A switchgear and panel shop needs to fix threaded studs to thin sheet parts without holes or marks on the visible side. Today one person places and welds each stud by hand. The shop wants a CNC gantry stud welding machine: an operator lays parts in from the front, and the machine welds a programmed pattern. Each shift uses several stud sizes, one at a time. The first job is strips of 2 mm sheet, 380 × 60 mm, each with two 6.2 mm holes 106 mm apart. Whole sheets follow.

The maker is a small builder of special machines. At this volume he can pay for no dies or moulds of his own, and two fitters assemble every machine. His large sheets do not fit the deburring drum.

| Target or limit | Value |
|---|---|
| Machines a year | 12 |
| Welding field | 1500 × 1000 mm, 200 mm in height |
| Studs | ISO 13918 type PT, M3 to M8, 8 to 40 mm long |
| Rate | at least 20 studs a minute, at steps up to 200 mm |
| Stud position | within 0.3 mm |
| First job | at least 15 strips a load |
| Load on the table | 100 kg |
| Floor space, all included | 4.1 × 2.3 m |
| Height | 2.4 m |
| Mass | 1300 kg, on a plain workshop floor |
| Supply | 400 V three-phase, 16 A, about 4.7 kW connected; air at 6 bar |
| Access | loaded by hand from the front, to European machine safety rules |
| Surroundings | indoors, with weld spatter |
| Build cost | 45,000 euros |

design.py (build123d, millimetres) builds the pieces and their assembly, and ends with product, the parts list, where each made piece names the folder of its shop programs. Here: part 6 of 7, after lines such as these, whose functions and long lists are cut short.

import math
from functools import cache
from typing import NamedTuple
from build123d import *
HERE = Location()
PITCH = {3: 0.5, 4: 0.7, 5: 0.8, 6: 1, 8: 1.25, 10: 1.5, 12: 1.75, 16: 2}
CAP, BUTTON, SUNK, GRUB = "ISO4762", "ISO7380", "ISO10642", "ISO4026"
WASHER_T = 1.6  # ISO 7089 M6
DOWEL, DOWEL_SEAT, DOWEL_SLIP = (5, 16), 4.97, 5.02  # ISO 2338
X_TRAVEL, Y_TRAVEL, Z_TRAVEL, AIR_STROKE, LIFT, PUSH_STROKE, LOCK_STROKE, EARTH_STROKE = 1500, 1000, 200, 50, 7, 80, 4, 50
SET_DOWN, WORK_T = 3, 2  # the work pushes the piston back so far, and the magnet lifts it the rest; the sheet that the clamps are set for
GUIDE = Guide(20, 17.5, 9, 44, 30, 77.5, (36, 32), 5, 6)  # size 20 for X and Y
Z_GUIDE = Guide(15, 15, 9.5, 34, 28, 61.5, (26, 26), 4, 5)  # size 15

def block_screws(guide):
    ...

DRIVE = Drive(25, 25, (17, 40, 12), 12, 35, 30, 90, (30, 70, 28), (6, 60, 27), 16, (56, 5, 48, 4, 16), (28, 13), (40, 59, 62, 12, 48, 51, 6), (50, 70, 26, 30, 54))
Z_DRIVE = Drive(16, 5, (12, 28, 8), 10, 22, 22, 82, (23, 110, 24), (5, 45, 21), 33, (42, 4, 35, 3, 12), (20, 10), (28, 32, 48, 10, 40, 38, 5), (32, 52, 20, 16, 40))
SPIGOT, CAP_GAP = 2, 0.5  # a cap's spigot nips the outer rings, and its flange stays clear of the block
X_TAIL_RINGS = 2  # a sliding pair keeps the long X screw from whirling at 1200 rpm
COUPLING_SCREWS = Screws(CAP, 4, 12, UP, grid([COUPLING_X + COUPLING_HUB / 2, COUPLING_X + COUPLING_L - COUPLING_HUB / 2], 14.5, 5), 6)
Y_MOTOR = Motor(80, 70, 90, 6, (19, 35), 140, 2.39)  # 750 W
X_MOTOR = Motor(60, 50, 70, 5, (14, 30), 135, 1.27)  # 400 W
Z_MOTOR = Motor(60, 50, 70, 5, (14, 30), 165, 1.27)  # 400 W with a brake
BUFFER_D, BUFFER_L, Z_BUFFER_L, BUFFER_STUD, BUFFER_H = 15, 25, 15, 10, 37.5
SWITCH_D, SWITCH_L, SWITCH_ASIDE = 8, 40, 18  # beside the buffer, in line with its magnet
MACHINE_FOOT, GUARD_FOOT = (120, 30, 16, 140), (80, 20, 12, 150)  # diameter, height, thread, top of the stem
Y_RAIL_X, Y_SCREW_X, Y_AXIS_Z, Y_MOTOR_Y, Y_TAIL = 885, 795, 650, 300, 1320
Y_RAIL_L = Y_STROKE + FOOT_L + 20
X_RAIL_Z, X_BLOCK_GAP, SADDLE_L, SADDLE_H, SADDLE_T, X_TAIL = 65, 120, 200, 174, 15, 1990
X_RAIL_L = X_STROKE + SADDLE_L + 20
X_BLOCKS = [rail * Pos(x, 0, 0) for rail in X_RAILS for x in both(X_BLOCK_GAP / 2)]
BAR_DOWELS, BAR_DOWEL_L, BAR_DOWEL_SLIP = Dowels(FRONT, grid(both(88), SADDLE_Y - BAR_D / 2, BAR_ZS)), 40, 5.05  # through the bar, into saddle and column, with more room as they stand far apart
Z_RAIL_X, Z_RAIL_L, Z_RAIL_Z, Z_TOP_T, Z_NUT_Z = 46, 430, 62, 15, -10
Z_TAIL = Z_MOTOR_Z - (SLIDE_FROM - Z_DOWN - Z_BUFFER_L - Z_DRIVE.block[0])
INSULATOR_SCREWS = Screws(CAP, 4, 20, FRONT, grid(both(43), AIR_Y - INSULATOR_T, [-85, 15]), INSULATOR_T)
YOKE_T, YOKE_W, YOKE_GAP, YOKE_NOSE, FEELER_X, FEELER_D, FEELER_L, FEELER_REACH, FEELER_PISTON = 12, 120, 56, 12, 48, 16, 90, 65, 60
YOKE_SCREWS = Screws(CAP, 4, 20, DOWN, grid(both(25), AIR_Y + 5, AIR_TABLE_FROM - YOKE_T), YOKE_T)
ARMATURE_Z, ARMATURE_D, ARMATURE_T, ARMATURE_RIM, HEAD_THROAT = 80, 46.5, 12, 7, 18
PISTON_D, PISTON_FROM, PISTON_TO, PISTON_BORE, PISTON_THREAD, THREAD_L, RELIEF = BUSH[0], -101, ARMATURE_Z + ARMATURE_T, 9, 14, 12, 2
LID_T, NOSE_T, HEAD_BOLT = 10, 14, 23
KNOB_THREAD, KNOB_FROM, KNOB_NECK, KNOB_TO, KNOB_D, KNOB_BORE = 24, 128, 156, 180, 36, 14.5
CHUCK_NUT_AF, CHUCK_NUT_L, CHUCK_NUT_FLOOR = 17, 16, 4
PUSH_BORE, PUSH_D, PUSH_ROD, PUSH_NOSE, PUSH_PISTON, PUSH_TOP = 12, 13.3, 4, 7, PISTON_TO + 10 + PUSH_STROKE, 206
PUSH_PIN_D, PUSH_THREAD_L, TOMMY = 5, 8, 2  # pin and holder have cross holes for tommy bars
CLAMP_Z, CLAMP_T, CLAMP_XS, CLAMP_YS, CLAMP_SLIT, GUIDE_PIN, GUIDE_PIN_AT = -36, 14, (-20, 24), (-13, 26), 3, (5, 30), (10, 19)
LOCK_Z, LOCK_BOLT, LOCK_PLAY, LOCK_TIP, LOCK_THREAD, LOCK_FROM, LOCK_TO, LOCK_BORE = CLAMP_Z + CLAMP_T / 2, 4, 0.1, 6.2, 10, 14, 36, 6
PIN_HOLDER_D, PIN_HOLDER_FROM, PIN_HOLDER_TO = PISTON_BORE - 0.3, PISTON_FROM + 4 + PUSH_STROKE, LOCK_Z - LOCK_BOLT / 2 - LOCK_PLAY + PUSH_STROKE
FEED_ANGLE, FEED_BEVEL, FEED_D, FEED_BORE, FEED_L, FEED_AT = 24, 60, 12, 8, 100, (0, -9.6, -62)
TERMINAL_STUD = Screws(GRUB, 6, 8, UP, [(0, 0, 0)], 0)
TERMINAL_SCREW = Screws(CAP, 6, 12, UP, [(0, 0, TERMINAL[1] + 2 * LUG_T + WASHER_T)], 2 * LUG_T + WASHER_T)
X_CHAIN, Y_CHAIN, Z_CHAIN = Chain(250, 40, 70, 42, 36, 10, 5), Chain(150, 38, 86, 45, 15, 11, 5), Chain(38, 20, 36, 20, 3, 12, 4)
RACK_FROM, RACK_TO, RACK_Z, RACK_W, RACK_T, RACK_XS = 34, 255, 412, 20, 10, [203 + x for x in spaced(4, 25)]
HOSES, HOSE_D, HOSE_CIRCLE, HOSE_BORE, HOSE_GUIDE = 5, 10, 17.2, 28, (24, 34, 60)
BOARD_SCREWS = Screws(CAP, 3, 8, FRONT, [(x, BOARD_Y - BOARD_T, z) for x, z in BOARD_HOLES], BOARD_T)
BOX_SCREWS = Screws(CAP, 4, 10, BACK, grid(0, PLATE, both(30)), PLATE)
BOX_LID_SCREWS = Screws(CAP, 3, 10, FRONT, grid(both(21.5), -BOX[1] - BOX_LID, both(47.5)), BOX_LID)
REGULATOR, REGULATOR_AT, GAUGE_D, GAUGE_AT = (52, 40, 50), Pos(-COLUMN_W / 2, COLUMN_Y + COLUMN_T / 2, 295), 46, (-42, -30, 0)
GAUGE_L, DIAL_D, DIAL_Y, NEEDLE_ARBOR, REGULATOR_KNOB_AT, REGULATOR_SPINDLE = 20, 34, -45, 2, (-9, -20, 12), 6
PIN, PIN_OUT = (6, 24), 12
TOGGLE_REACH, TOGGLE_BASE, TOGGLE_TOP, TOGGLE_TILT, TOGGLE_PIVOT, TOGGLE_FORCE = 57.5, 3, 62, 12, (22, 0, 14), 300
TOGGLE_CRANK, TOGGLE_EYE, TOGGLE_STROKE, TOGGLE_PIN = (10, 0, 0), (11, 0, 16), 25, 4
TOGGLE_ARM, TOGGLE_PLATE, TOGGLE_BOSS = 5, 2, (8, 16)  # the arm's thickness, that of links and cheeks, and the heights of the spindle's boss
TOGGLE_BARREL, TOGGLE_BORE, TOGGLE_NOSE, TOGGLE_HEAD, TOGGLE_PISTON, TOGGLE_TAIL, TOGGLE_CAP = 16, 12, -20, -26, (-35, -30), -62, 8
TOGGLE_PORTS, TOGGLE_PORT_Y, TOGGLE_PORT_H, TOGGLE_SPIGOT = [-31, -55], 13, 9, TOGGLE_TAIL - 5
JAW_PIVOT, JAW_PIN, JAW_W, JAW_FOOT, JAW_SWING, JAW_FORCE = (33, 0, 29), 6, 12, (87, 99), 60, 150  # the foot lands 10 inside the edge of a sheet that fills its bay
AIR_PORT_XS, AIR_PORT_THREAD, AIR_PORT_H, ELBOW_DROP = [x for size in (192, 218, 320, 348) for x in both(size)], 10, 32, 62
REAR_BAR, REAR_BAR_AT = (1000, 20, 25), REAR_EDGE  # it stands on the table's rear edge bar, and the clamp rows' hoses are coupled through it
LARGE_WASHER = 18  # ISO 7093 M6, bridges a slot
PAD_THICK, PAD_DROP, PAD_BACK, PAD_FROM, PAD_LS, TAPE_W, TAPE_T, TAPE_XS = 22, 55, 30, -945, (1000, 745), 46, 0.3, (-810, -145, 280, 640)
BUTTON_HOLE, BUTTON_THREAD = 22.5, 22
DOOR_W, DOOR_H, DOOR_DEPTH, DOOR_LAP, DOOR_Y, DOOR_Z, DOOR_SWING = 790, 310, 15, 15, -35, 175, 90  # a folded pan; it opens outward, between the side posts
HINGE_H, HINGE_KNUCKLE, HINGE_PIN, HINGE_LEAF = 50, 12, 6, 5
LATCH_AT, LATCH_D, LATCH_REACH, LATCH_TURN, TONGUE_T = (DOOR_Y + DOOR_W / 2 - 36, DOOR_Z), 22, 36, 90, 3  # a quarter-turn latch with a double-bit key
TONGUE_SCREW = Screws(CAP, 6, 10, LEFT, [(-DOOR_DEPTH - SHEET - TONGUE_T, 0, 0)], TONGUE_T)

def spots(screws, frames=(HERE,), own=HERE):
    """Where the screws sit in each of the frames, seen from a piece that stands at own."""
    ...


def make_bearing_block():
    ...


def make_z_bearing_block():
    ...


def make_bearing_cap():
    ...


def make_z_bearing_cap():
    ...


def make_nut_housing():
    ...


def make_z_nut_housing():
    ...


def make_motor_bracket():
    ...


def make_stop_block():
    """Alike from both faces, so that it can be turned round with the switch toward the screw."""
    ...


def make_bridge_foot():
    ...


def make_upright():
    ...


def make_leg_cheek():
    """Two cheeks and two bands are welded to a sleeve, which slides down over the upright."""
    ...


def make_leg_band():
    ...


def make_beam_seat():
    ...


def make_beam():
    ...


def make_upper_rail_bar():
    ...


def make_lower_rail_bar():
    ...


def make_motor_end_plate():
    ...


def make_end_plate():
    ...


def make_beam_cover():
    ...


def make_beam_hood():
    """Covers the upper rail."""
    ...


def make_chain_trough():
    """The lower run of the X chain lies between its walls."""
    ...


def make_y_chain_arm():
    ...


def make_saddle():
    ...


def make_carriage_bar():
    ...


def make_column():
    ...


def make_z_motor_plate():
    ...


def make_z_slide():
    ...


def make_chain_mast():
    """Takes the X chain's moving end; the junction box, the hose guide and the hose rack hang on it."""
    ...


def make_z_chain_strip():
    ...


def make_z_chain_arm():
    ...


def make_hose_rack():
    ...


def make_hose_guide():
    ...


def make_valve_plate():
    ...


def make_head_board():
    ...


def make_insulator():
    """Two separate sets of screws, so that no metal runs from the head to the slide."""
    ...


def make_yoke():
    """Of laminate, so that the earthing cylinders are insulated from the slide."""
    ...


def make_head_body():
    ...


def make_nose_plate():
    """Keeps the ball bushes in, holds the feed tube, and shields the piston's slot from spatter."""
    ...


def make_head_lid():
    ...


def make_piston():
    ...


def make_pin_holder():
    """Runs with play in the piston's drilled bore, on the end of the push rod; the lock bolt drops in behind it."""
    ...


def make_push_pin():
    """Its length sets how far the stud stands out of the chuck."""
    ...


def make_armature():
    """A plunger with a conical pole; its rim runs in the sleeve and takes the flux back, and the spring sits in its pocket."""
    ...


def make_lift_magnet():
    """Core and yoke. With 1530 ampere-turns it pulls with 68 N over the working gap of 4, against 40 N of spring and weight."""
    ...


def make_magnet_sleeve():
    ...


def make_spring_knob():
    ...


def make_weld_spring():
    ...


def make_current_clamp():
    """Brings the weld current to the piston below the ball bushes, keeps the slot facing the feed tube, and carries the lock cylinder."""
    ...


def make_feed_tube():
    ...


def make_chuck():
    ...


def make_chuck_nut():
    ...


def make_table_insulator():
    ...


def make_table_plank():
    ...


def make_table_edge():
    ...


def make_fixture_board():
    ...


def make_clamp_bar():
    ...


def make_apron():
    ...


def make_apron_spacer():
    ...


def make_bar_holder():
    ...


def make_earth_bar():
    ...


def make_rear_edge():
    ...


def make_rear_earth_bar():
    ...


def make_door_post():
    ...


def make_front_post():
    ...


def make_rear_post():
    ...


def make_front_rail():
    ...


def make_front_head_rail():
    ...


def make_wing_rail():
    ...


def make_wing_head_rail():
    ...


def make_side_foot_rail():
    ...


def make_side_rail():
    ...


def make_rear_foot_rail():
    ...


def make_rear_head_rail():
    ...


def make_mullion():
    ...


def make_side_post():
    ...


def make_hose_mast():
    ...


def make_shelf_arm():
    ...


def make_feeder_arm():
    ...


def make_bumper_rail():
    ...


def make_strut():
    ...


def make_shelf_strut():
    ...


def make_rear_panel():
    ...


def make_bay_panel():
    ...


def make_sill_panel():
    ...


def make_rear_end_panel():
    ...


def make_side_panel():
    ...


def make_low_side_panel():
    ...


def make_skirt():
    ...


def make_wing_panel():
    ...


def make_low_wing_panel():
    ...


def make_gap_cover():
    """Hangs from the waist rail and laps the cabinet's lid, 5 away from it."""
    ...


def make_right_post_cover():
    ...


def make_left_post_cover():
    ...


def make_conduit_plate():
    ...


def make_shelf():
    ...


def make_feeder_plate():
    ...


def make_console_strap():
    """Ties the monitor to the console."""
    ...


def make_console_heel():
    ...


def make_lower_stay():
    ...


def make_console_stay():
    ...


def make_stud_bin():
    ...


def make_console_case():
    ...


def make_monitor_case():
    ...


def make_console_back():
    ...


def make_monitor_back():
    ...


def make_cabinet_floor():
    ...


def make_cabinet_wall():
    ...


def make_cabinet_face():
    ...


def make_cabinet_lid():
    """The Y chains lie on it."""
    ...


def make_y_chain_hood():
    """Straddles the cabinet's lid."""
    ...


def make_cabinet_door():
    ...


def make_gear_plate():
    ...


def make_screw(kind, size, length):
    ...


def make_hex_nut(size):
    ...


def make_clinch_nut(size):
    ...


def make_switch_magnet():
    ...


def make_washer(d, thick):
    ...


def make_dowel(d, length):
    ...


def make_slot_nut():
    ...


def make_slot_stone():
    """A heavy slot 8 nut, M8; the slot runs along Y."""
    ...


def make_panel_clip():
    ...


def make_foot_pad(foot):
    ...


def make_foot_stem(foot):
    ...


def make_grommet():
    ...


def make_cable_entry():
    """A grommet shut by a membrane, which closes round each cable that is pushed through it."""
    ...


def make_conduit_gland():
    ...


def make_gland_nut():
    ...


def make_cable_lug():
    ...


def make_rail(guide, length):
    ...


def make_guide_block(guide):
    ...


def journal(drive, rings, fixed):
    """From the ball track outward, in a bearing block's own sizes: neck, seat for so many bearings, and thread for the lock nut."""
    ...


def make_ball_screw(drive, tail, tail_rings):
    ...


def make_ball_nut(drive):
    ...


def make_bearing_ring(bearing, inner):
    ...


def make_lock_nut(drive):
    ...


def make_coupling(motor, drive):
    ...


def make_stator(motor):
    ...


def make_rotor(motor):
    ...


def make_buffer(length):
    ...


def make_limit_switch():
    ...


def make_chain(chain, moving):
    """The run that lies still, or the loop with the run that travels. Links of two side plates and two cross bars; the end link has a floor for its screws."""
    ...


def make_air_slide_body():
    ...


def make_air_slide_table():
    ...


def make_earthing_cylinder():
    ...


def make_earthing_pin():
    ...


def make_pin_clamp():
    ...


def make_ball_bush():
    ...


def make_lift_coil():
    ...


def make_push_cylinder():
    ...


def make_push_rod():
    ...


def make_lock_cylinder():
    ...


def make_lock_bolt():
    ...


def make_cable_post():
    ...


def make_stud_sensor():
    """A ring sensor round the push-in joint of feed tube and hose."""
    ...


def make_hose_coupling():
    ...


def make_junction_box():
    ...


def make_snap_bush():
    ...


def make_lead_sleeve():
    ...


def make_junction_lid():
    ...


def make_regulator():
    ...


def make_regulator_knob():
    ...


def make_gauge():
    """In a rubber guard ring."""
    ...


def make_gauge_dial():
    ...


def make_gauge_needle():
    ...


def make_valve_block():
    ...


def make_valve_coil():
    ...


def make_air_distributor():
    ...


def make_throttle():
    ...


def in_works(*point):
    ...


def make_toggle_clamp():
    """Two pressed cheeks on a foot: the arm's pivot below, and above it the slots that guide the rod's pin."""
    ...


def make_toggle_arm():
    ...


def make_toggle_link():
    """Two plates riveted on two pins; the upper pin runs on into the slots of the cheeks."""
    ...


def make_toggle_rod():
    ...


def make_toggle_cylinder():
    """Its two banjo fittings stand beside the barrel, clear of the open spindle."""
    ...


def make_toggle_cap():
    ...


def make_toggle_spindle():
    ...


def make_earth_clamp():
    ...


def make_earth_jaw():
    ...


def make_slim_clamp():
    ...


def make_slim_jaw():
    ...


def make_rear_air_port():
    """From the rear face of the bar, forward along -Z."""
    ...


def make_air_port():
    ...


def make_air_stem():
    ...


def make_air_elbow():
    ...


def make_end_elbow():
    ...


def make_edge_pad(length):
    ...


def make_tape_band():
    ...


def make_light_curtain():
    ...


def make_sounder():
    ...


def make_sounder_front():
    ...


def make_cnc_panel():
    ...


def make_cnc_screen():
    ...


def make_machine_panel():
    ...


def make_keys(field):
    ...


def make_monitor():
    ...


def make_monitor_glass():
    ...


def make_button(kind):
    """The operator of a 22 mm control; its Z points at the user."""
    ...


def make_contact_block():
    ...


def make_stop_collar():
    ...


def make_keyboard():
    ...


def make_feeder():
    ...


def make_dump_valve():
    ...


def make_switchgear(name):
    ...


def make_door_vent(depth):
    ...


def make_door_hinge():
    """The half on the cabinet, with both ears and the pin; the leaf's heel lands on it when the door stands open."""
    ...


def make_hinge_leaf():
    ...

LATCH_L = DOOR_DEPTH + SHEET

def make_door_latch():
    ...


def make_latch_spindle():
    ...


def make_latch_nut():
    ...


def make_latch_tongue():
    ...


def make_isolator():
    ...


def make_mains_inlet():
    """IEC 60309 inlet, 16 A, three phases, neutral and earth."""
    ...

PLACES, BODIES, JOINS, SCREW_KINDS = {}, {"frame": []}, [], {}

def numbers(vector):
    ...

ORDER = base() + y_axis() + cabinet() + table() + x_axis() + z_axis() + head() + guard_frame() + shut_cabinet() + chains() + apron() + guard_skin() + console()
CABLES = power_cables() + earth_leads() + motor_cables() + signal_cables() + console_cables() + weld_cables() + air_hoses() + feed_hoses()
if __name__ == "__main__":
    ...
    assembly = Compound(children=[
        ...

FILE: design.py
        *[place * make_dump_valve() for place in PLACES["Dump valve"]],  # Dump valve
        *[place * make_rail(GUIDE, Y_RAIL_L) for place in PLACES["Y rail"]],  # Y rail
        *[place * make_guide_block(GUIDE) for place in PLACES["Guide block"]],  # Guide block
        *[place * make_stop_block() for place in PLACES["Stop block"]],  # Stop block
        *[place * make_buffer(BUFFER_L) for place in PLACES["Buffer"]],  # Buffer
        *[place * make_buffer(Z_BUFFER_L) for place in PLACES["Z buffer"]],  # Z buffer
        *[place * make_dowel(*DOWEL) for place in PLACES["Dowel"]],  # Dowel
        *[place * make_limit_switch() for place in PLACES["Limit switch"]],  # Limit switch
        *[place * make_hex_nut(8) for place in PLACES["Nut M8"]],  # Nut M8
        *[place * make_motor_bracket() for place in PLACES["Motor bracket"]],  # Motor bracket
        *[place * make_ball_screw(DRIVE, Y_TAIL, 1) for place in PLACES["Y ball screw"]],  # Y ball screw
        *[place * make_ball_nut(DRIVE) for place in PLACES["Ball nut"]],  # Ball nut
        *[place * make_nut_housing() for place in PLACES["Nut housing"]],  # Nut housing
        *[place * make_bearing_block() for place in PLACES["Bearing block"]],  # Bearing block
        *[place * make_bearing_ring(DRIVE.bearing, False) for place in PLACES["Thrust bearing outer"]],  # Thrust bearing outer
        *[place * make_bearing_ring(DRIVE.bearing, True) for place in PLACES["Thrust bearing inner"]],  # Thrust bearing inner
        *[place * make_bearing_cap() for place in PLACES["Bearing cap"]],  # Bearing cap
        *[place * make_lock_nut(DRIVE) for place in PLACES["Lock nut"]],  # Lock nut
        *[place * make_bearing_ring(DRIVE.bearing, False) for place in PLACES["Tail bearing outer"]],  # Tail bearing outer
        *[place * make_bearing_ring(DRIVE.bearing, True) for place in PLACES["Tail bearing inner"]],  # Tail bearing inner
        *[place * make_stator(Y_MOTOR) for place in PLACES["Y motor"]],  # Y motor
        *[place * make_rotor(Y_MOTOR) for place in PLACES["Y rotor"]],  # Y rotor
        *[place * make_coupling(Y_MOTOR, DRIVE) for place in PLACES["Y coupling"]],  # Y coupling
        *[place * make_bridge_foot() for place in PLACES["Bridge foot"]],  # Bridge foot
        *[place * make_switch_magnet() for place in PLACES["Switch magnet"]],  # Switch magnet
        *[place * make_upright() for place in PLACES["Upright"]],  # Upright
        *[place * make_leg_cheek() for place in PLACES["Leg cheek"]],  # Leg cheek
        *[place * make_leg_band() for place in PLACES["Leg band"]],  # Leg band
        *[place * make_gear_plate() for place in PLACES["Gear plate"]],  # Gear plate
        *[place * make_switchgear("Servo amplifier") for place in PLACES["Servo amplifier"]],  # Servo amplifier
        *[place * make_switchgear("Power supply") for place in PLACES["Power supply"]],  # Power supply
        *[place * make_switchgear("Line filter") for place in PLACES["Line filter"]],  # Line filter
        *[place * make_switchgear("Contactor") for place in PLACES["Contactor"]],  # Contactor
        *[place * make_switchgear("Safety relay") for place in PLACES["Safety relay"]],  # Safety relay
        *[place * make_switchgear("IO module") for place in PLACES["IO module"]],  # IO module
        *[place * make_switchgear("Circuit breaker") for place in PLACES["Circuit breaker"]],  # Circuit breaker
        *[place * make_switchgear("Terminal row") for place in PLACES["Terminal row"]],  # Terminal row
        *[place * make_cabinet_floor() for place in PLACES["Cabinet floor"]],  # Cabinet floor
        *[place * make_clinch_nut(5) for place in PLACES["Clinch nut M5"]],  # Clinch nut M5
        *[place * make_cabinet_wall() for place in PLACES["Cabinet wall"]],  # Cabinet wall
        *[place * make_clinch_nut(4) for place in PLACES["Clinch nut M4"]],  # Clinch nut M4
        *[place * make_cabinet_face() for place in PLACES["Cabinet face"]],  # Cabinet face
        *[place * make_cabinet_lid() for place in PLACES["Cabinet lid"]],  # Cabinet lid
        *[place * make_cabinet_door() for place in PLACES["Cabinet door"]],  # Cabinet door
        *[place * make_door_hinge() for place in PLACES["Door hinge"]],  # Door hinge
        *[place * make_hinge_leaf() for place in PLACES["Hinge leaf"]],  # Hinge leaf
        *[place * make_door_latch() for place in PLACES["Door latch"]],  # Door latch
        *[place * make_latch_spindle() for place in PLACES["Latch spindle"]],  # Latch spindle
        *[place * make_latch_nut() for place in PLACES["Latch nut"]],  # Latch nut
        *[place * make_latch_tongue() for place in PLACES["Latch tongue"]],  # Latch tongue
        *[place * make_y_chain_hood() for place in PLACES["Y chain hood"]],  # Y chain hood
        *[place * make_grommet() for place in PLACES["Grommet"]],  # Grommet
        *[place * make_cable_entry() for place in PLACES["Cable entry"]],  # Cable entry
        *[place * make_door_vent(45) for place in PLACES["Filter fan"]],  # Filter fan
        *[place * make_door_vent(12) for place in PLACES["Outlet filter"]],  # Outlet filter
        *[place * make_table_insulator() for place in PLACES["Table insulator"]],  # Table insulator
        *[place * make_washer(12, WASHER_T) for place in PLACES["Washer"]],  # Washer
        *[place * make_washer(LARGE_WASHER, WASHER_T) for place in PLACES["Large washer"]],  # Large washer
        *[place * make_table_plank() for place in PLACES["Table plank"]],  # Table plank
        *[place * make_table_edge() for place in PLACES["Table edge"]],  # Table edge
        *[place * make_rear_earth_bar() for place in PLACES["Rear earth bar"]],  # Rear earth bar
        *[place * make_rear_edge() for place in PLACES["Rear edge"]],  # Rear edge
        *[place * make_rear_air_port() for place in PLACES["Rear air port"]],  # Rear air port
        *[place * make_cable_lug() for place in PLACES["Cable lug"]],  # Cable lug
        *[place * make_slot_nut() for place in PLACES["Slot nut"]],  # Slot nut
        *[place * make_fixture_board() for place in PLACES["Fixture board"]],  # Fixture board
        *[place * make_dowel(*PIN) for place in PLACES["Fixture pin"]],  # Fixture pin
        *[place * make_clamp_bar() for place in PLACES["Clamp bar"]],  # Clamp bar
        *[place * make_toggle_clamp() for place in PLACES["Toggle clamp"]],  # Toggle clamp
        *[place * make_toggle_cylinder() for place in PLACES["Toggle cylinder"]],  # Toggle cylinder
        *[place * make_toggle_cap() for place in PLACES["Toggle cap"]],  # Toggle cap
        *[place * make_toggle_rod() for place in PLACES["Toggle rod"]],  # Toggle rod
        *[place * make_toggle_link() for place in PLACES["Toggle link"]],  # Toggle link
        *[place * make_toggle_arm() for place in PLACES["Toggle arm"]],  # Toggle arm
        *[place * make_toggle_spindle() for place in PLACES["Toggle spindle"]],  # Toggle spindle
        *[place * make_earth_clamp() for place in PLACES["Earth clamp"]],  # Earth clamp
        *[place * make_earth_jaw() for place in PLACES["Earth jaw"]],  # Earth jaw
        *[place * make_slim_clamp() for place in PLACES["Slim earth clamp"]],  # Slim earth clamp
        *[place * make_slim_jaw() for place in PLACES["Slim earth jaw"]],  # Slim earth jaw
        *[place * make_beam_seat() for place in PLACES["Beam seat"]],  # Beam seat
        *[place * make_beam() for place in PLACES["Beam"]],  # Beam
        *[place * make_upper_rail_bar() for place in PLACES["Upper rail bar"]],  # Upper rail bar
        *[place * make_lower_rail_bar() for place in PLACES["Lower rail bar"]],  # Lower rail bar
        *[place * make_rail(GUIDE, X_RAIL_L) for place in PLACES["X rail"]],  # X rail
        *[place * make_ball_screw(DRIVE, X_TAIL, X_TAIL_RINGS) for place in PLACES["X ball screw"]],  # X ball screw
        *[place * make_motor_end_plate() for place in PLACES["Motor end plate"]],  # Motor end plate
        *[place * make_end_plate() for place in PLACES["End plate"]],  # End plate
        *[place * make_stator(X_MOTOR) for place in PLACES["X motor"]],  # X motor
        *[place * make_rotor(X_MOTOR) for place in PLACES["X rotor"]],  # X rotor
        *[place * make_coupling(X_MOTOR, DRIVE) for place in PLACES["X coupling"]],  # X coupling
        *[place * make_saddle() for place in PLACES["Saddle"]],  # Saddle
        *[place * make_beam_cover() for place in PLACES["Beam cover"]],  # Beam cover
        *[place * make_beam_hood() for place in PLACES["Beam hood"]],  # Beam hood
        *[place * make_chain_trough() for place in PLACES["Chain trough"]],  # Chain trough
        *[place * make_y_chain_arm() for place in PLACES["Y chain arm"]],  # Y chain arm
        *[place * make_carriage_bar() for place in PLACES["Carriage bar"]],  # Carriage bar
        *[place * make_dowel(DOWEL[0], BAR_DOWEL_L) for place in PLACES["Bar dowel"]],  # Bar dowel
        *[place * make_column() for place in PLACES["Column"]],  # Column
        *[place * make_rail(Z_GUIDE, Z_RAIL_L) for place in PLACES["Z rail"]],  # Z rail
        *[place * make_guide_block(Z_GUIDE) for place in PLACES["Z guide block"]],  # Z guide block
        *[place * make_ball_screw(Z_DRIVE, Z_TAIL, 1) for place in PLACES["Z ball screw"]],  # Z ball screw
        *[place * make_ball_nut(Z_DRIVE) for place in PLACES["Z ball nut"]],  # Z ball nut
        *[place * make_z_nut_housing() for place in PLACES["Z nut housing"]],  # Z nut housing
        *[place * make_z_bearing_block() for place in PLACES["Z bearing block"]],  # Z bearing block
        *[place * make_bearing_ring(Z_DRIVE.bearing, False) for place in PLACES["Z thrust bearing outer"]],  # Z thrust bearing outer
        *[place * make_bearing_ring(Z_DRIVE.bearing, True) for place in PLACES["Z thrust bearing inner"]],  # Z thrust bearing inner
        *[place * make_z_bearing_cap() for place in PLACES["Z bearing cap"]],  # Z bearing cap
        *[place * make_lock_nut(Z_DRIVE) for place in PLACES["Z lock nut"]],  # Z lock nut
        *[place * make_bearing_ring(Z_DRIVE.bearing, False) for place in PLACES["Z tail bearing outer"]],  # Z tail bearing outer
        *[place * make_bearing_ring(Z_DRIVE.bearing, True) for place in PLACES["Z tail bearing inner"]],  # Z tail bearing inner
        *[place * make_z_motor_plate() for place in PLACES["Z motor plate"]],  # Z motor plate
        *[place * make_stator(Z_MOTOR) for place in PLACES["Z motor"]],  # Z motor
        *[place * make_rotor(Z_MOTOR) for place in PLACES["Z rotor"]],  # Z rotor
        *[place * make_coupling(Z_MOTOR, Z_DRIVE) for place in PLACES["Z coupling"]],  # Z coupling
        *[place * make_z_slide() for place in PLACES["Z slide"]],  # Z slide
        *[place * make_z_chain_arm() for place in PLACES["Z chain arm"]],  # Z chain arm
        *[place * make_z_chain_strip() for place in PLACES["Z chain strip"]],  # Z chain strip
        *[place * make_air_slide_body() for place in PLACES["Air slide body"]],  # Air slide body
        *[place * make_air_slide_table() for place in PLACES["Air slide table"]],  # Air slide table
        *[place * make_chain_mast() for place in PLACES["Chain mast"]],  # Chain mast
        *[place * make_clinch_nut(6) for place in PLACES["Clinch nut M6"]],  # Clinch nut M6
        *[place * make_hose_guide() for place in PLACES["Hose guide"]],  # Hose guide
        *[place * make_hose_rack() for place in PLACES["Hose rack"]],  # Hose rack
        *[place * make_hose_coupling() for place in PLACES["Hose coupling"]],  # Hose coupling
        *[place * make_junction_box() for place in PLACES["Junction box"]],  # Junction box
        *[place * make_snap_bush() for place in PLACES["Snap bush"]],  # Snap bush
        *[place * make_head_board() for place in PLACES["Head board"]],  # Head board
        *[place * make_junction_lid() for place in PLACES["Junction lid"]],  # Junction lid
        *[place * make_regulator() for place in PLACES["Regulator"]],  # Regulator
        *[place * make_gauge() for place in PLACES["Gauge"]],  # Gauge
        *[place * make_gauge_dial() for place in PLACES["Gauge dial"]],  # Gauge dial
        *[place * make_gauge_needle() for place in PLACES["Gauge needle"]],  # Gauge needle
        *[place * make_regulator_knob() for place in PLACES["Regulator knob"]],  # Regulator knob
        *[place * make_valve_plate() for place in PLACES["Valve plate"]],  # Valve plate
        *[place * make_valve_block() for place in PLACES["Valve block"]],  # Valve block
        *[place * make_valve_coil() for place in PLACES["Valve coil"]],  # Valve coil
        *[place * make_air_distributor() for place in PLACES["Air distributor"]],  # Air distributor
        *[place * make_throttle() for place in PLACES["Throttle"]],  # Throttle
        *[place * make_head_body() for place in PLACES["Head body"]],  # Head body
        *[place * make_ball_bush() for place in PLACES["Ball bush"]],  # Ball bush
        *[place * make_nose_plate() for place in PLACES["Nose plate"]],  # Nose plate

        *[place * make_dowel(*GUIDE_PIN) for place in PLACES["Guide pin"]],  # Guide pin
        *[place * make_piston() for place in PLACES["Piston"]],  # Piston
        *[place * make_armature() for place in PLACES["Armature"]],  # Armature
        *[place * make_magnet_sleeve() for place in PLACES["Magnet sleeve"]],  # Magnet sleeve
        *[place * make_push_cylinder() for place in PLACES["Push cylinder"]],  # Push cylinder
        *[place * make_push_rod() for place in PLACES["Push rod"]],  # Push rod
        *[place * make_pin_holder() for place in PLACES["Pin holder"]],  # Pin holder
        *[place * make_push_pin() for place in PLACES["Push pin"]],  # Push pin
        *[place * make_lock_cylinder() for place in PLACES["Lock cylinder"]],  # Lock cylinder
        *[place * make_lock_bolt() for place in PLACES["Lock bolt"]],  # Lock bolt
        *[place * make_cable_post() for place in PLACES["Cable post"]],  # Cable post
        *[place * make_lift_magnet() for place in PLACES["Lift magnet"]],  # Lift magnet
        *[place * make_lift_coil() for place in PLACES["Lift coil"]],  # Lift coil
        *[place * make_head_lid() for place in PLACES["Head lid"]],  # Head lid
        *[place * make_lead_sleeve() for place in PLACES["Lead sleeve"]],  # Lead sleeve
        *[place * make_weld_spring() for place in PLACES["Weld spring"]],  # Weld spring
        *[place * make_spring_knob() for place in PLACES["Spring knob"]],  # Spring knob
        *[place * make_current_clamp() for place in PLACES["Current clamp"]],  # Current clamp
        *[place * make_chuck() for place in PLACES["Chuck"]],  # Chuck
        *[place * make_chuck_nut() for place in PLACES["Chuck nut"]],  # Chuck nut
        *[place * make_feed_tube() for place in PLACES["Feed tube"]],  # Feed tube
        *[place * make_stud_sensor() for place in PLACES["Stud sensor"]],  # Stud sensor
        *[place * make_insulator() for place in PLACES["Insulator"]],  # Insulator
        *[place * make_yoke() for place in PLACES["Yoke"]],  # Yoke
        *[place * make_earthing_cylinder() for place in PLACES["Earthing cylinder"]],  # Earthing cylinder
        *[place * make_earthing_pin() for place in PLACES["Earthing pin"]],  # Earthing pin
        *[place * make_pin_clamp() for place in PLACES["Pin clamp"]],  # Pin clamp
        *[place * make_chain(Y_CHAIN, False) for place in PLACES["Y chain run"]],  # Y chain run
        *[place * make_chain(Y_CHAIN, True) for place in PLACES["Y chain loop"]],  # Y chain loop
        *[place * make_chain(X_CHAIN, False) for place in PLACES["X chain run"]],  # X chain run
        *[place * make_chain(X_CHAIN, True) for place in PLACES["X chain loop"]],  # X chain loop
        *[place * make_chain(Z_CHAIN, False) for place in PLACES["Z chain run"]],  # Z chain run
        *[place * make_chain(Z_CHAIN, True) for place in PLACES["Z chain loop"]],  # Z chain loop
        *[place * make_door_post() for place in PLACES["Door post"]],  # Door post
        *[place * make_front_rail() for place in PLACES["Front rail"]],  # Front rail
        *[place * make_front_head_rail() for place in PLACES["Front head rail"]],  # Front head rail
        *[place * make_wing_rail() for place in PLACES["Wing rail"]],  # Wing rail
        *[place * make_wing_head_rail() for place in PLACES["Wing head rail"]],  # Wing head rail
        *[place * make_front_post() for place in PLACES["Front post"]],  # Front post
        *[place * make_side_foot_rail() for place in PLACES["Side foot rail"]],  # Side foot rail
        *[place * make_side_rail() for place in PLACES["Side rail"]],  # Side rail
        *[place * make_side_post() for place in PLACES["Side post"]],  # Side post
        *[place * make_slot_stone() for place in PLACES["Slot stone"]],  # Slot stone
        *[place * make_shelf_arm() for place in PLACES["Shelf arm"]],  # Shelf arm
        *[place * make_feeder_arm() for place in PLACES["Feeder arm"]],  # Feeder arm
        *[place * make_hose_mast() for place in PLACES["Hose mast"]],  # Hose mast
        *[place * make_rear_foot_rail() for place in PLACES["Rear foot rail"]],  # Rear foot rail
        *[place * make_mullion() for place in PLACES["Mullion"]],  # Mullion
        *[place * make_rear_head_rail() for place in PLACES["Rear head rail"]],  # Rear head rail
        *[place * make_rear_post() for place in PLACES["Rear post"]],  # Rear post
        *[place * make_foot_stem(GUARD_FOOT) for place in PLACES["Guard foot stem"]],  # Guard foot stem
        *[place * make_foot_pad(GUARD_FOOT) for place in PLACES["Guard foot"]],  # Guard foot
        *[place * make_hex_nut(12) for place in PLACES["Nut M12"]],  # Nut M12
        *[place * make_apron() for place in PLACES["Apron"]],  # Apron
        *[place * make_bar_holder() for place in PLACES["Bar holder"]],  # Bar holder
        *[place * make_earth_bar() for place in PLACES["Earth bar"]],  # Earth bar
        *[place * make_air_port() for place in PLACES["Air port"]],  # Air port
        *[place * make_air_stem() for place in PLACES["Air stem"]],  # Air stem
        *[place * make_air_elbow() for place in PLACES["Air elbow"]],  # Air elbow
        *[place * make_end_elbow() for place in PLACES["End elbow"]],  # End elbow
        *[place * make_apron_spacer() for place in PLACES["Apron spacer"]],  # Apron spacer
        *[place * make_panel_clip() for place in PLACES["Panel clip"]],  # Panel clip
        *[place * make_bay_panel() for place in PLACES["Bay panel"]],  # Bay panel
        *[place * make_sill_panel() for place in PLACES["Sill panel"]],  # Sill panel
        *[place * make_gap_cover() for place in PLACES["Gap cover"]],  # Gap cover
        *[place * make_rear_panel() for place in PLACES["Rear panel"]],  # Rear panel
        *[place * make_rear_end_panel() for place in PLACES["Rear end panel"]],  # Rear end panel
        *[place * make_side_panel() for place in PLACES["Side panel"]],  # Side panel
        *[place * make_low_side_panel() for place in PLACES["Low side panel"]],  # Low side panel
        *[place * make_skirt() for place in PLACES["Skirt"]],  # Skirt
        *[place * make_low_wing_panel() for place in PLACES["Low wing panel"]],  # Low wing panel
        *[place * make_wing_panel() for place in PLACES["Wing panel"]],  # Wing panel
        *[place * make_bumper_rail() for place in PLACES["Bumper rail"]],  # Bumper rail
        *[place * make_edge_pad(PAD_LS[0]) for place in PLACES["Edge pad"]],  # Edge pad
        *[place * make_edge_pad(PAD_LS[1]) for place in PLACES["Short edge pad"]],  # Short edge pad
        *[place * make_tape_band() for place in PLACES["Tape band"]],  # Tape band
        *[place * make_right_post_cover() for place in PLACES["Right post cover"]],  # Right post cover
        *[place * make_light_curtain() for place in PLACES["Light curtain"]],  # Light curtain
        *[place * make_left_post_cover() for place in PLACES["Left post cover"]],  # Left post cover
        *[place * make_conduit_plate() for place in PLACES["Conduit plate"]],  # Conduit plate
        *[place * make_conduit_gland() for place in PLACES["Conduit gland"]],  # Conduit gland
        *[place * make_gland_nut() for place in PLACES["Gland nut"]],  # Gland nut
        *[place * make_sounder() for place in PLACES["Sounder"]],  # Sounder
        *[place * make_sounder_front() for place in PLACES["Sounder front"]],  # Sounder front
        *[place * make_isolator() for place in PLACES["Main isolator"]],  # Main isolator
        *[place * make_mains_inlet() for place in PLACES["Mains inlet"]],  # Mains inlet
        *[place * make_strut() for place in PLACES["Strut"]],  # Strut
        *[place * make_shelf_strut() for place in PLACES["Shelf strut"]],  # Shelf strut
        *[place * make_shelf() for place in PLACES["Shelf"]],  # Shelf
        *[place * make_feeder_plate() for place in PLACES["Feeder plate"]],  # Feeder plate
        *[place * make_feeder() for place in PLACES["Stud feeder"]],  # Stud feeder
        *[place * make_console_case() for place in PLACES["Console case"]],  # Console case
        *[place * make_cnc_panel() for place in PLACES["CNC panel"]],  # CNC panel
        *[place * make_cnc_screen() for place in PLACES["CNC screen"]],  # CNC screen
        *[place * make_keys("CNC") for place in PLACES["CNC keys"]],  # CNC keys
        *[place * make_machine_panel() for place in PLACES["Machine panel"]],  # Machine panel
        *[place * make_keys("machine") for place in PLACES["Machine keys"]],  # Machine keys
        *[place * make_stop_collar() for place in PLACES["Stop label"]],  # Stop label
        *[place * make_button("Selector switch") for place in PLACES["Selector switch"]],  # Selector switch
        *[place * make_contact_block() for place in PLACES["Contact block"]],  # Contact block
        *[place * make_button("Black button") for place in PLACES["Black button"]],  # Black button
        *[place * make_button("White button") for place in PLACES["White button"]],  # White button
        *[place * make_button("Start button") for place in PLACES["Start button"]],  # Start button
        *[place * make_button("Stop button") for place in PLACES["Stop button"]],  # Stop button
        *[place * make_monitor_case() for place in PLACES["Monitor case"]],  # Monitor case
        *[place * make_monitor() for place in PLACES["Monitor"]],  # Monitor
        *[place * make_monitor_glass() for place in PLACES["Monitor glass"]],  # Monitor glass
        *[place * make_console_strap() for place in PLACES["Console strap"]],  # Console strap
        *[place * make_console_heel() for place in PLACES["Console heel"]],  # Console heel
        *[place * make_console_back() for place in PLACES["Console back"]],  # Console back
        *[place * make_monitor_back() for place in PLACES["Monitor back"]],  # Monitor back
        *[place * make_console_stay() for place in PLACES["Console stay"]],  # Console stay
        *[place * make_lower_stay() for place in PLACES["Lower stay"]],  # Lower stay
        *[place * make_stud_bin() for place in PLACES["Stud bin"]],  # Stud bin
        *[place * make_keyboard() for place in PLACES["Keyboard"]],  # Keyboard
        *[place * make_screw(SUNK, 4, 12) for place in PLACES["Countersunk screw M4x12"]],  # Countersunk screw M4x12
        *[place * make_screw(SUNK, 4, 25) for place in PLACES["Countersunk screw M4x25"]],  # Countersunk screw M4x25
        *[place * make_screw(SUNK, 6, 25) for place in PLACES["Countersunk screw M6x25"]],  # Countersunk screw M6x25
        *[place * make_screw(SUNK, 6, 35) for place in PLACES["Countersunk screw M6x35"]],  # Countersunk screw M6x35
        *[place * make_screw(GRUB, 4, 12) for place in PLACES["Set screw M4x12"]],  # Set screw M4x12
        *[place * make_screw(GRUB, 4, 16) for place in PLACES["Set screw M4x16"]],  # Set screw M4x16
        *[place * make_screw(CAP, 3, 8) for place in PLACES["Cap screw M3x8"]],  # Cap screw M3x8
        *[place * make_screw(CAP, 3, 10) for place in PLACES["Cap screw M3x10"]],  # Cap screw M3x10
        *[place * make_screw(CAP, 3, 12) for place in PLACES["Cap screw M3x12"]],  # Cap screw M3x12
        *[place * make_screw(CAP, 3, 16) for place in PLACES["Cap screw M3x16"]],  # Cap screw M3x16
        *[place * make_screw(CAP, 4, 8) for place in PLACES["Cap screw M4x8"]],  # Cap screw M4x8
        *[place * make_screw(CAP, 4, 10) for place in PLACES["Cap screw M4x10"]],  # Cap screw M4x10
        *[place * make_screw(CAP, 4, 12) for place in PLACES["Cap screw M4x12"]],  # Cap screw M4x12
        *[place * make_screw(CAP, 4, 16) for place in PLACES["Cap screw M4x16"]],  # Cap screw M4x16
        *[place * make_screw(CAP, 4, 20) for place in PLACES["Cap screw M4x20"]],  # Cap screw M4x20
        *[place * make_screw(CAP, 4, 25) for place in PLACES["Cap screw M4x25"]],  # Cap screw M4x25
        *[place * make_screw(CAP, 4, 60) for place in PLACES["Cap screw M4x60"]],  # Cap screw M4x60
        *[place * make_screw(CAP, 5, 10) for place in PLACES["Cap screw M5x10"]],  # Cap screw M5x10
        *[place * make_screw(CAP, 5, 12) for place in PLACES["Cap screw M5x12"]],  # Cap screw M5x12
        *[place * make_screw(CAP, 5, 16) for place in PLACES["Cap screw M5x16"]],  # Cap screw M5x16
        *[place * make_screw(CAP, 5, 20) for place in PLACES["Cap screw M5x20"]],  # Cap screw M5x20
        *[place * make_screw(CAP, 5, 35) for place in PLACES["Cap screw M5x35"]],  # Cap screw M5x35
        *[place * make_screw(CAP, 5, 45) for place in PLACES["Cap screw M5x45"]],  # Cap screw M5x45
        *[place * make_screw(CAP, 5, 55) for place in PLACES["Cap screw M5x55"]],  # Cap screw M5x55
        *[place * make_screw(CAP, 6, 10) for place in PLACES["Cap screw M6x10"]],  # Cap screw M6x10
        *[place * make_screw(CAP, 6, 12) for place in PLACES["Cap screw M6x12"]],  # Cap screw M6x12
        *[place * make_screw(CAP, 6, 16) for place in PLACES["Cap screw M6x16"]],  # Cap screw M6x16
        *[place * make_screw(CAP, 6, 20) for place in PLACES["Cap screw M6x20"]],  # Cap screw M6x20
        *[place * make_screw(CAP, 6, 25) for place in PLACES["Cap screw M6x25"]],  # Cap screw M6x25
        *[place * make_screw(CAP, 6, 30) for place in PLACES["Cap screw M6x30"]],  # Cap screw M6x30
        *[place * make_screw(CAP, 6, 35) for place in PLACES["Cap screw M6x35"]],  # Cap screw M6x35
        *[place * make_screw(CAP, 6, 45) for place in PLACES["Cap screw M6x45"]],  # Cap screw M6x45
        *[place * make_screw(CAP, 6, 50) for place in PLACES["Cap screw M6x50"]],  # Cap screw M6x50
        *[place * make_screw(CAP, 6, 60) for place in PLACES["Cap screw M6x60"]],  # Cap screw M6x60
        *[place * make_screw(CAP, 8, 30) for place in PLACES["Cap screw M8x30"]],  # Cap screw M8x30
        *[place * make_screw(CAP, 8, 35) for place in PLACES["Cap screw M8x35"]],  # Cap screw M8x35
        *[place * make_screw(BUTTON, 4, 6) for place in PLACES["Button screw M4x6"]],  # Button screw M4x6
        *[place * make_screw(BUTTON, 4, 8) for place in PLACES["Button screw M4x8"]],  # Button screw M4x8
        *[place * make_screw(BUTTON, 4, 10) for place in PLACES["Button screw M4x10"]],  # Button screw M4x10
        *[place * make_screw(BUTTON, 4, 12) for place in PLACES["Button screw M4x12"]],  # Button screw M4x12
        *[place * make_screw(BUTTON, 5, 8) for place in PLACES["Button screw M5x8"]],  # Button screw M5x8
        *[place * make_screw(BUTTON, 5, 10) for place in PLACES["Button screw M5x10"]],  # Button screw M5x10
        *[place * make_screw(BUTTON, 5, 12) for place in PLACES["Button screw M5x12"]],  # Button screw M5x12
        *[place * make_screw(BUTTON, 5, 16) for place in PLACES["Button screw M5x16"]],  # Button screw M5x16
        *[place * make_screw(BUTTON, 6, 12) for place in PLACES["Button screw M6x12"]],  # Button screw M6x12
        *[place * make_screw(BUTTON, 6, 14) for place in PLACES["Button screw M6x14"]],  # Button screw M6x14
        *[place * make_screw(BUTTON, 6, 16) for place in PLACES["Button screw M6x16"]],  # Button screw M6x16
        *[place * make_screw(BUTTON, 6, 20) for place in PLACES["Button screw M6x20"]],  # Button screw M6x20
        *[place * make_screw(BUTTON, 6, 35) for place in PLACES["Button screw M6x35"]],  # Button screw M6x35
        *[place * make_screw(BUTTON, 8, 20) for place in PLACES["Button screw M8x20"]],  # Button screw M8x20
    ])

    def made(material, finish=None):
        return {"material": material, **({"finish": finish} if finish else {})}

    def bought(name, material, grams, finish=None, threads=(), **more):
        return {"bought": name, "material": material, "grams": grams, **({"finish": finish} if finish else {}), **({"threads": list(threads)} if threads else {}), **more}

    def thread(d, start, end, male=False, pitch=None):
        return {"male": male, "d": d, "pitch": pitch or PITCH[d], "from": numbers(start), "to": numbers(end)}

    def threads_for(screws, depth, own=HERE):
        return [thread(screws.size, (spot * Pos(0, 0, -screws.grip)).position, (spot * Pos(0, 0, -screws.grip - depth)).position) for spot in spots(screws, own=own)]

    def journal_threads(drive, tail, tail_rings):
        length, first, seat = drive.lock[1] + 2, drive.first + SPIGOT, tail - journal(drive, tail_rings, False)[1]
        return [thread(drive.bearing[0], (a, 0, 0), (b, 0, 0), True, 1) for a, b in ((first - length, first + 1), (seat + length, seat - 1))]

    def world(frame, *point):
        return numbers((frame * Pos(*point)).position)

    GREY, PANEL_GREY, BLACK, ALU = "#c3c7c8 paint", "#a9a6a2 paint", "black plastic", "aluminium"
    MADE = [
        (made("mild steel S235", GREY), ["Leg", "Leg plate", "Cross beam", "Y beam", "Stretcher", "Shelf bearer", "Bearer post", "Table bearer", "Rail seat", "Drive pad", "Tail pad"]),
        (made("aluminium 6061-T6", ALU), ["Bearing block", "Z bearing block", "Bearing cap", "Z bearing cap", "Nut housing", "Z nut housing", "Motor bracket", "Stop block", "Bridge foot", "Upright", "Beam seat", "Motor end plate", "End plate",
                                          "Saddle", "Carriage bar", "Column", "Z motor plate", "Z slide", "Hose rack", "Head body", "Head lid", "Spring knob", "Table edge", "Rear edge", "Clamp bar", "Upper rail bar", "Lower rail bar"]),
        (made("phenolic laminate", BLACK), ["Yoke"]),
        (made("aluminium 6063-T6", ALU), ["Beam", "Door post", "Front post", "Rear post", "Front rail", "Front head rail", "Wing rail", "Wing head rail", "Side foot rail", "Side rail", "Rear foot rail", "Rear head rail", "Mullion",
                                          "Side post", "Hose mast", "Shelf arm", "Feeder arm", "Bumper rail", "Strut", "Shelf strut"]),
        (made("aluminium 6063-T6", "#6f625a anodised aluminium"), ["Table plank"]),
        (made("stainless steel 304", "stainless steel"), ["Beam cover", "Beam hood", "Chain trough", "Leg cheek", "Leg band", "Y chain arm", "Y chain hood", "Chain mast", "Z chain strip", "Z chain arm", "Valve plate", "Apron", "Skirt", "Wing panel", "Low wing panel",
                                                          "Right post cover", "Left post cover", "Conduit plate", "Console strap", "Console heel", "Console stay", "Lower stay", "Stud bin"]),
        (made("aluminium 5052-H32", PANEL_GREY), ["Rear panel", "Rear end panel", "Side panel", "Low side panel", "Bay panel", "Sill panel", "Gap cover"]),
        (made("steel DC01", GREY), ["Console case", "Monitor case", "Console back", "Monitor back", "Cabinet floor", "Cabinet wall", "Cabinet face", "Cabinet lid", "Cabinet door"]),
        (made("mild steel S235", "#55534f paint"), ["Shelf", "Feeder plate"]),
        (made("mild steel S235", "zinc steel"), ["Gear plate"]),
        (made("phenolic laminate", "#7a4a2a plastic"), ["Insulator", "Table insulator"]),
        (made("phenolic laminate", "#ecdcc2 plastic"), ["Fixture board"]),
        (made("acetal (POM)", BLACK), ["Hose guide", "Apron spacer", "Bar holder"]),
        (made("brass C360", "brass"), ["Earth bar", "Rear earth bar", "Nose plate", "Current clamp", "Feed tube", "Chuck nut"]),
        (made("hardened shaft steel", "steel"), ["Piston"]),
        (made("free-cutting steel 11SMnPb30", "blackened steel"), ["Armature", "Lift magnet", "Magnet sleeve", "Pin holder", "Push pin"]),
        (made("spring steel"), ["Weld spring"]),
        (made("phosphor bronze"), ["Chuck"]),
        (made("FR4"), ["Head board"]),
    ]
    pieces = {name: {"folder": name.lower().replace(" ", "_"), **kind} for kind, names in MADE for name in names}
    PLANNED = {"Piston": [thread(PISTON_THREAD, (0, 0, PISTON_FROM), (0, 0, PISTON_FROM + THREAD_L - RELIEF), True, 1), thread(PISTON_THREAD, (0, 0, PISTON_TO), (0, 0, ARMATURE_Z + RELIEF), True, 1)],
               "Push pin": [thread(PUSH_ROD, (0, 0, PIN_HOLDER_FROM + PUSH_THREAD_L), (0, 0, PIN_HOLDER_FROM + RELIEF * PITCH[PUSH_ROD]), True)],
               "Pin holder": [thread(PUSH_ROD, (0, 0, z), (0, 0, z + way * (PUSH_THREAD_L + 1))) for z, way in ((PIN_HOLDER_FROM, 1), (PIN_HOLDER_TO, -1))],
               "Armature": [thread(PISTON_THREAD, (0, 0, 0), (0, 0, ARMATURE_T), pitch=1)],
               "Chuck nut": [thread(PISTON_THREAD, (0, 0, 2), (0, 0, CHUCK_NUT_L - CHUCK_NUT_FLOOR), pitch=1)],
               "Spring knob": [thread(KNOB_THREAD, (0, 0, 0), (0, 0, KNOB_NECK - KNOB_FROM - 1.5 * RELIEF), True, 1.5)],
               "Head lid": [thread(KNOB_THREAD, (0, 0, 0), (0, 0, LID_T), pitch=1.5)]}
    for name, threads in PLANNED.items():
        pieces[name]["threads"] = threads
    pieces |= {name: {"bought": f"{kind} M{size}x{length}", "finish": "zinc steel" if kind != CAP else "blackened steel"} for name, (kind, size, length) in SCREW_KINDS.items()}

    GUIDE_20, GUIDE_15 = "profile rail guide size 20, preloaded, with long-term lubrication", "profile rail guide size 15, preloaded, with long-term lubrication"
    SCREW_25, SCREW_16 = "ball screw 25 x 25 with flange nut and long-term lubrication, ends machined", "ball screw 16 x 5 with flange nut and long-term lubrication, ends machined"
    MOTORS = {"Y": ("AC servo motor 750 W 230 V 2.39 Nm 3000 rpm, absolute encoder", Y_MOTOR, 2900), "X": ("AC servo motor 400 W 230 V 1.27 Nm 3000 rpm, absolute encoder", X_MOTOR, 1400),
              "Z": ("AC servo motor 400 W 230 V 1.27 Nm 3000 rpm, absolute encoder, 24 V holding brake", Z_MOTOR, 1900)}
    for axis, (name, motor, grams) in MOTORS.items():
        pieces |= {f"{axis} motor": bought(name, "aluminium", 0.75 * grams, ALU if axis == "Z" else "black paint"), f"{axis} rotor": bought(name, "steel", 0.25 * grams),
                   f"{axis} coupling": bought(f"bellows coupling 40 x 55 with clamp hubs, bores {motor.shaft[0]} and {(Z_DRIVE if axis == 'Z' else DRIVE).end_d}", "aluminium", 130, threads=threads_for(COUPLING_SCREWS, 10))}
    for kind, name, grams in (("Thrust", "angular contact ball bearing 7203 B 2RS, 17 x 40 x 12", 65), ("Z thrust", "angular contact ball bearing 7001 B 2RS, 12 x 28 x 8", 22)):
        pieces |= {f"{kind} bearing inner": bought(name, "steel", 0.3 * grams), f"{kind} bearing outer": bought(name, "steel", 0.7 * grams)}
    for kind, name in (("Tail", "BEARING 6203"), ("Z tail", "BEARING 6001")):
        pieces |= {f"{kind} bearing {ring_name}": {"bought": name} for ring_name in ("inner", "outer")}
    for axis, chain, run, loop in (("X", X_CHAIN, 1700, 1300), ("Y", Y_CHAIN, 800, 1200), ("Z", Z_CHAIN, 20, 130)):
        sold = f"energy chain {chain.width} x {chain.height}, radius {chain.radius}"
        pieces |= {f"{axis} chain {part}": bought(sold, "PA6", grams, "#2a2424 plastic") for part, grams in (("run", run), ("loop", loop))}
    for name, foot, grams in (("Machine foot", MACHINE_FOOT, 440), ("Guard foot", GUARD_FOOT, 200)):
        sold = f"levelling foot {foot[0]} with M{foot[2]} stem"
        pieces |= {name: bought(sold, "PA6", 0.5 * grams, BLACK), f"{name} stem": bought(sold, "steel", 0.5 * grams, "zinc steel", [thread(foot[2], (0, 0, foot[3]), (0, 0, foot[1] + 8), True)]), f"Nut M{foot[2]}": {"bought": f"ISO4032 M{foot[2]}"}}
    GEAR_SOLD = {"Servo amplifier": ("servo amplifier 230 V 750 W 5 A, 15 A peak, quick stop input, safe torque off, braking resistor", 1500), "Power supply": ("power supply 230 V to 24 V 10 A", 900), "Line filter": ("line filter 400 V 16 A three phase", 900),
                 "Contactor": ("contactor 400 V 18 A, coil 24 V", 450), "Safety relay": ("safety relay 24 V, two channels, instant and 0.1 s delayed contacts of 6 A", 380), "IO module": ("I/O module 24 V, 32 inputs, 16 outputs", 350),
                 "Circuit breaker": ("circuit breaker 400 V 16 A three pole", 380), "Terminal row": ("row of terminals with earth terminals, 4 mm2", 300)}
    pieces |= {name: bought(sold, "PC V0", grams, "#4a4d50 plastic") for name, (sold, grams) in GEAR_SOLD.items()}
    BUTTON_COLOURS = {"Selector switch": BLACK, "Black button": BLACK, "White button": "white plastic", "Start button": "#3f8f4f plastic", "Stop button": "#c8202a plastic"}
    pieces |= {name: bought(f"{'emergency stop' if name == 'Stop button' else name.lower()} 22 mm, 24 V", "PC", 25, colour, [thread(BUTTON_THREAD, (0, 0, -20), (0, 0, 0), True, 1.5)]) for name, colour in BUTTON_COLOURS.items()}
    TOGGLE = f"pneumatic toggle clamp with cylinder, bore {TOGGLE_BORE}, stroke {TOGGLE_STROKE}, 6 bar, {TOGGLE_FORCE} N, locks past centre"
    EARTHING, SLIM_EARTHING = (f"pneumatic earthing clamp with cylinder, {kind}, 6 bar, {JAW_FORCE} N, spring return" for kind in ("block type", "low type"))
    HINGE_SOLD, LATCH_SOLD, SOUNDER_SOLD = f"screw-on cabinet hinge {HINGE_H} with a stop at {DOOR_SWING} degrees", f"quarter-turn cabinet latch {LATCH_D} with detent, double-bit key", "sounder 24 V 1 W with wall tab"
    VALVES_SOLD = "manifold with three 5/2 solenoid valves 24 V 1 W"
    AIR_SLIDE = f"pneumatic cylinder with guided table, bore 20, stroke {AIR_STROKE}, end lock at the top, reed switch"
    PUSHER, LOCKER = f"pneumatic pencil cylinder, bore {PUSH_BORE}, stroke {PUSH_STROKE}, spring return", f"pneumatic cartridge cylinder M10 x 1, bore {LOCK_BORE}, stroke {LOCK_STROKE}, spring return"
    FEELER, REGULATOR_SOLD, CNC_SOLD, KEYPAD_SOLD = f"pneumatic earthing cylinder, bore 10, stroke {EARTH_STROKE}, spring return, pin with cable clamps", "pressure regulator G1/8 with gauge, 0 to 10 bar", "CNC panel unit 24 V 60 W, 10.4 inch", "machine control panel 24 V 5 W"
    MONITOR_SOLD, BOX_SOLD = "open-frame monitor 22 inch 24 V 25 W", "die-cast junction box 104 x 52 x 45"

    def toggle_thread(d, ends, male=False):
        return thread(d, *[in_works(at, 0, TOGGLE_EYE[2]) for at in ends], male, 1)

    pieces |= {
        "Y rail": bought(GUIDE_20, "steel", 2850), "X rail": bought(GUIDE_20, "steel", 3870), "Z rail": bought(GUIDE_15, "steel", 620),
        "Guide block": bought(GUIDE_20, "steel", 300, threads=threads_for(block_screws(GUIDE), GUIDE.depth)),
        "Z guide block": bought(GUIDE_15, "steel", 180, threads=threads_for(block_screws(Z_GUIDE), Z_GUIDE.depth)),
        "Y ball screw": bought(SCREW_25, "steel", 4400, threads=journal_threads(DRIVE, Y_TAIL, 1)),
        "X ball screw": bought(SCREW_25, "steel", 6800, threads=journal_threads(DRIVE, X_TAIL, X_TAIL_RINGS)),
        "Z ball screw": bought(SCREW_16, "steel", 720, threads=journal_threads(Z_DRIVE, Z_TAIL, 1)),
        "Ball nut": bought(SCREW_25, "steel", 480), "Z ball nut": bought(SCREW_16, "steel", 190),
        "Lock nut": bought("precision lock nut M17 x 1", "steel", 35, "blackened steel", [thread(17, (0, 0, 0), (-DRIVE.lock[1], 0, 0), pitch=1)]),
        "Z lock nut": bought("precision lock nut M12 x 1", "steel", 14, "blackened steel", [thread(12, (0, 0, 0), (-Z_DRIVE.lock[1], 0, 0), pitch=1)]),
        **{name: bought(f"polyurethane buffer {BUFFER_D} x {length} with M5 stud", "TPU", grams, "#c9a23a plastic", [thread(5, (-BUFFER_STUD, 0, 0), (0, 0, 0), True)])
           for name, length, grams in (("Buffer", BUFFER_L, 8), ("Z buffer", Z_BUFFER_L, 6))},
        "Limit switch": bought("magnetic proximity switch M8 x 1, 1.2 mT, 24 V, normally closed", "stainless steel", 15, threads=[thread(SWITCH_D, (-SWITCH_L, 0, 0), (0, 0, 0), True, 1)]),
        "Air slide body": bought(AIR_SLIDE, "aluminium", 920),
        "Air slide table": bought(AIR_SLIDE, "aluminium", 510, threads=threads_for(INSULATOR_SCREWS, 9) + threads_for(YOKE_SCREWS, 10)),
        "Earthing cylinder": bought(FEELER, "stainless steel", 80, threads=[thread(12, (0, 0, -YOKE_T), (0, 0, 0), True, 1)]), "Earthing pin": bought(FEELER, "brass", 35, "blackened steel"),
        "Ball bush": bought("linear ball bush LM16UU, 16 x 28 x 37", "steel", 70),
        "Lift coil": bought("encapsulated solenoid coil 24 V 72 W pulsed, 8 ohm, 525 turns, reinforced insulation tested at 4 kV", "copper", 95, BLACK),
        "Push cylinder": bought(PUSHER, "stainless steel", 70, "blackened steel", [thread(10, (0, 0, PISTON_TO - PUSH_NOSE), (0, 0, PISTON_TO), True, 1)]),
        "Push rod": bought(PUSHER, "stainless steel", 20, threads=[thread(PUSH_ROD, (0, 0, PIN_HOLDER_TO - PUSH_THREAD_L), (0, 0, PIN_HOLDER_TO), True)]),
        "Lock cylinder": bought(LOCKER, "brass", 10, "chrome", [thread(LOCK_THREAD, (0, 0, LOCK_FROM), (0, 0, CLAMP_YS[1]), True, 1)]), "Lock bolt": bought(LOCKER, "stainless steel", 2),
        "Cable post": bought("insulating post 20 x 20, M6 stud and M6 bush, 1 kV", "PA6-GF30", 15, "#7a2a22 plastic", [thread(6, (0, 0, -TERMINAL_STUD.length), (0, 0, 0), True), *threads_for(TERMINAL_SCREW, 10)]),
        "Air distributor": bought("push-in distributor, one inlet and three outlets 4", "PA6", 6, BLACK), "Throttle": bought("in-line throttle valve for tube 4", "PA6", 8, "#7fb4dc plastic"),
        "Pin clamp": bought("screw clamp for a pin 10 and a cable 16 mm2", "brass", 30, "blackened steel"),
        "Dowel": {"bought": "ISO2338 {}x{}".format(*DOWEL)}, "Bar dowel": {"bought": f"ISO2338 {DOWEL[0]}x{BAR_DOWEL_L}"},
        "Guide pin": bought("hardened dowel pin ISO 8734 {} x {}".format(*GUIDE_PIN), "steel", 5), "Fixture pin": bought("grooved pin ISO 8741 {} x {}".format(*PIN), "steel", 5, "#8a5a34 paint"),
        "Stud sensor": bought(f"inductive ring sensor 24 V with push-in joints {FEED_D} and {HOSE_D}", "PA6", 40, "#5a78c8 plastic"),
        "Cable lug": bought("cable lug 25 to 35 mm2, M6", "copper", 12, "zinc steel"),
        "Hose coupling": bought("feed hose coupling 10, M12 x 1", "PA6", 14, BLACK, [thread(12, (0, 0, -RACK_T), (0, 0, 0), True, 1)]),
        "Junction box": bought(BOX_SOLD, "aluminium", 170, "#9a9890 paint", threads_for(BOX_LID_SCREWS, 9) + threads_for(BOARD_SCREWS, 8) + threads_for(BOX_SCREWS, 7)),
        "Junction lid": bought("lid for the " + BOX_SOLD, "aluminium", 45, "#9a9890 paint"),
        "Regulator": bought(REGULATOR_SOLD, "aluminium", 220, threads=[thread(10, (GAUGE_AT[0], -20, 0), (GAUGE_AT[0], -12, 0), pitch=1), thread(REGULATOR_SPINDLE, REGULATOR_KNOB_AT, world(Pos(0, 12, 0), *REGULATOR_KNOB_AT))]),
        "Gauge": bought(REGULATOR_SOLD, "ABS", 40, "#6a3038 plastic", [thread(10, (GAUGE_AT[0], -13, 0), GAUGE_AT, True, 1)]), "Gauge dial": bought(REGULATOR_SOLD, "acrylic", 2, "white plastic"),
        "Gauge needle": bought(REGULATOR_SOLD, "aluminium", 0.1, "black paint"), "Regulator knob": bought(REGULATOR_SOLD, "ABS", 4, "#6a3038 plastic", [thread(REGULATOR_SPINDLE, world(Pos(0, 10, 0), *REGULATOR_KNOB_AT), REGULATOR_KNOB_AT, True)]),
        "Valve block": bought(VALVES_SOLD, "aluminium", 190), "Valve coil": bought(VALVES_SOLD, "PA6", 8, BLACK),
        "Toggle clamp": bought(TOGGLE, "steel", 45, "zinc steel", [toggle_thread(8, (TOGGLE_NOSE, TOGGLE_HEAD))]),
        "Toggle arm": bought(TOGGLE, "steel", 12, "zinc steel", [thread(4, *[(TOGGLE_REACH, 0, z) for z in TOGGLE_BOSS])]),
        "Toggle cylinder": bought(TOGGLE, "aluminium", 16, "black paint", [toggle_thread(8, (TOGGLE_NOSE, TOGGLE_HEAD), True), toggle_thread(TOGGLE_BORE, (TOGGLE_SPIGOT, TOGGLE_TAIL), True)]),
        "Toggle cap": bought(TOGGLE, "aluminium", 3, "#8c2434 paint", [toggle_thread(TOGGLE_BORE, (TOGGLE_TAIL, TOGGLE_SPIGOT - 1))]), "Toggle rod": bought(TOGGLE, "stainless steel", 9), "Toggle link": bought(TOGGLE, "steel", 6, "zinc steel"),
        "Toggle spindle": bought(TOGGLE, "steel", 8, "copper", [thread(4, (0, 0, TOGGLE_BOSS[1]), (0, 0, WORK_T + 5), True)]),
        "Earth clamp": bought(EARTHING, "aluminium", 330), "Earth jaw": bought(EARTHING, "brass", 90, "brass"),
        "Slim earth clamp": bought(SLIM_EARTHING, "aluminium", 75, "#3a3a38 paint"), "Slim earth jaw": bought(SLIM_EARTHING, "brass", 35, "brass"),
        "Rear air port": bought("bulkhead push-in coupling 4, M10 x 1", "brass", 22, "chrome", [thread(AIR_PORT_THREAD, (0, 0, -REAR_BAR[1] - 2), (0, 0, 0), True, 1)]),
        "Door hinge": bought(HINGE_SOLD, "zinc", 170, "black paint"), "Hinge leaf": bought(HINGE_SOLD, "zinc", 60, "black paint"),
        "Door latch": bought(LATCH_SOLD, "zinc", 40, "chrome", [thread(LATCH_D, (1 - LATCH_L, 0, 0), (0, 0, 0), True, 1.5)]),
        "Latch spindle": bought(LATCH_SOLD, "zinc", 14, "chrome", threads_for(TONGUE_SCREW._replace(grip=0.5), 11)),
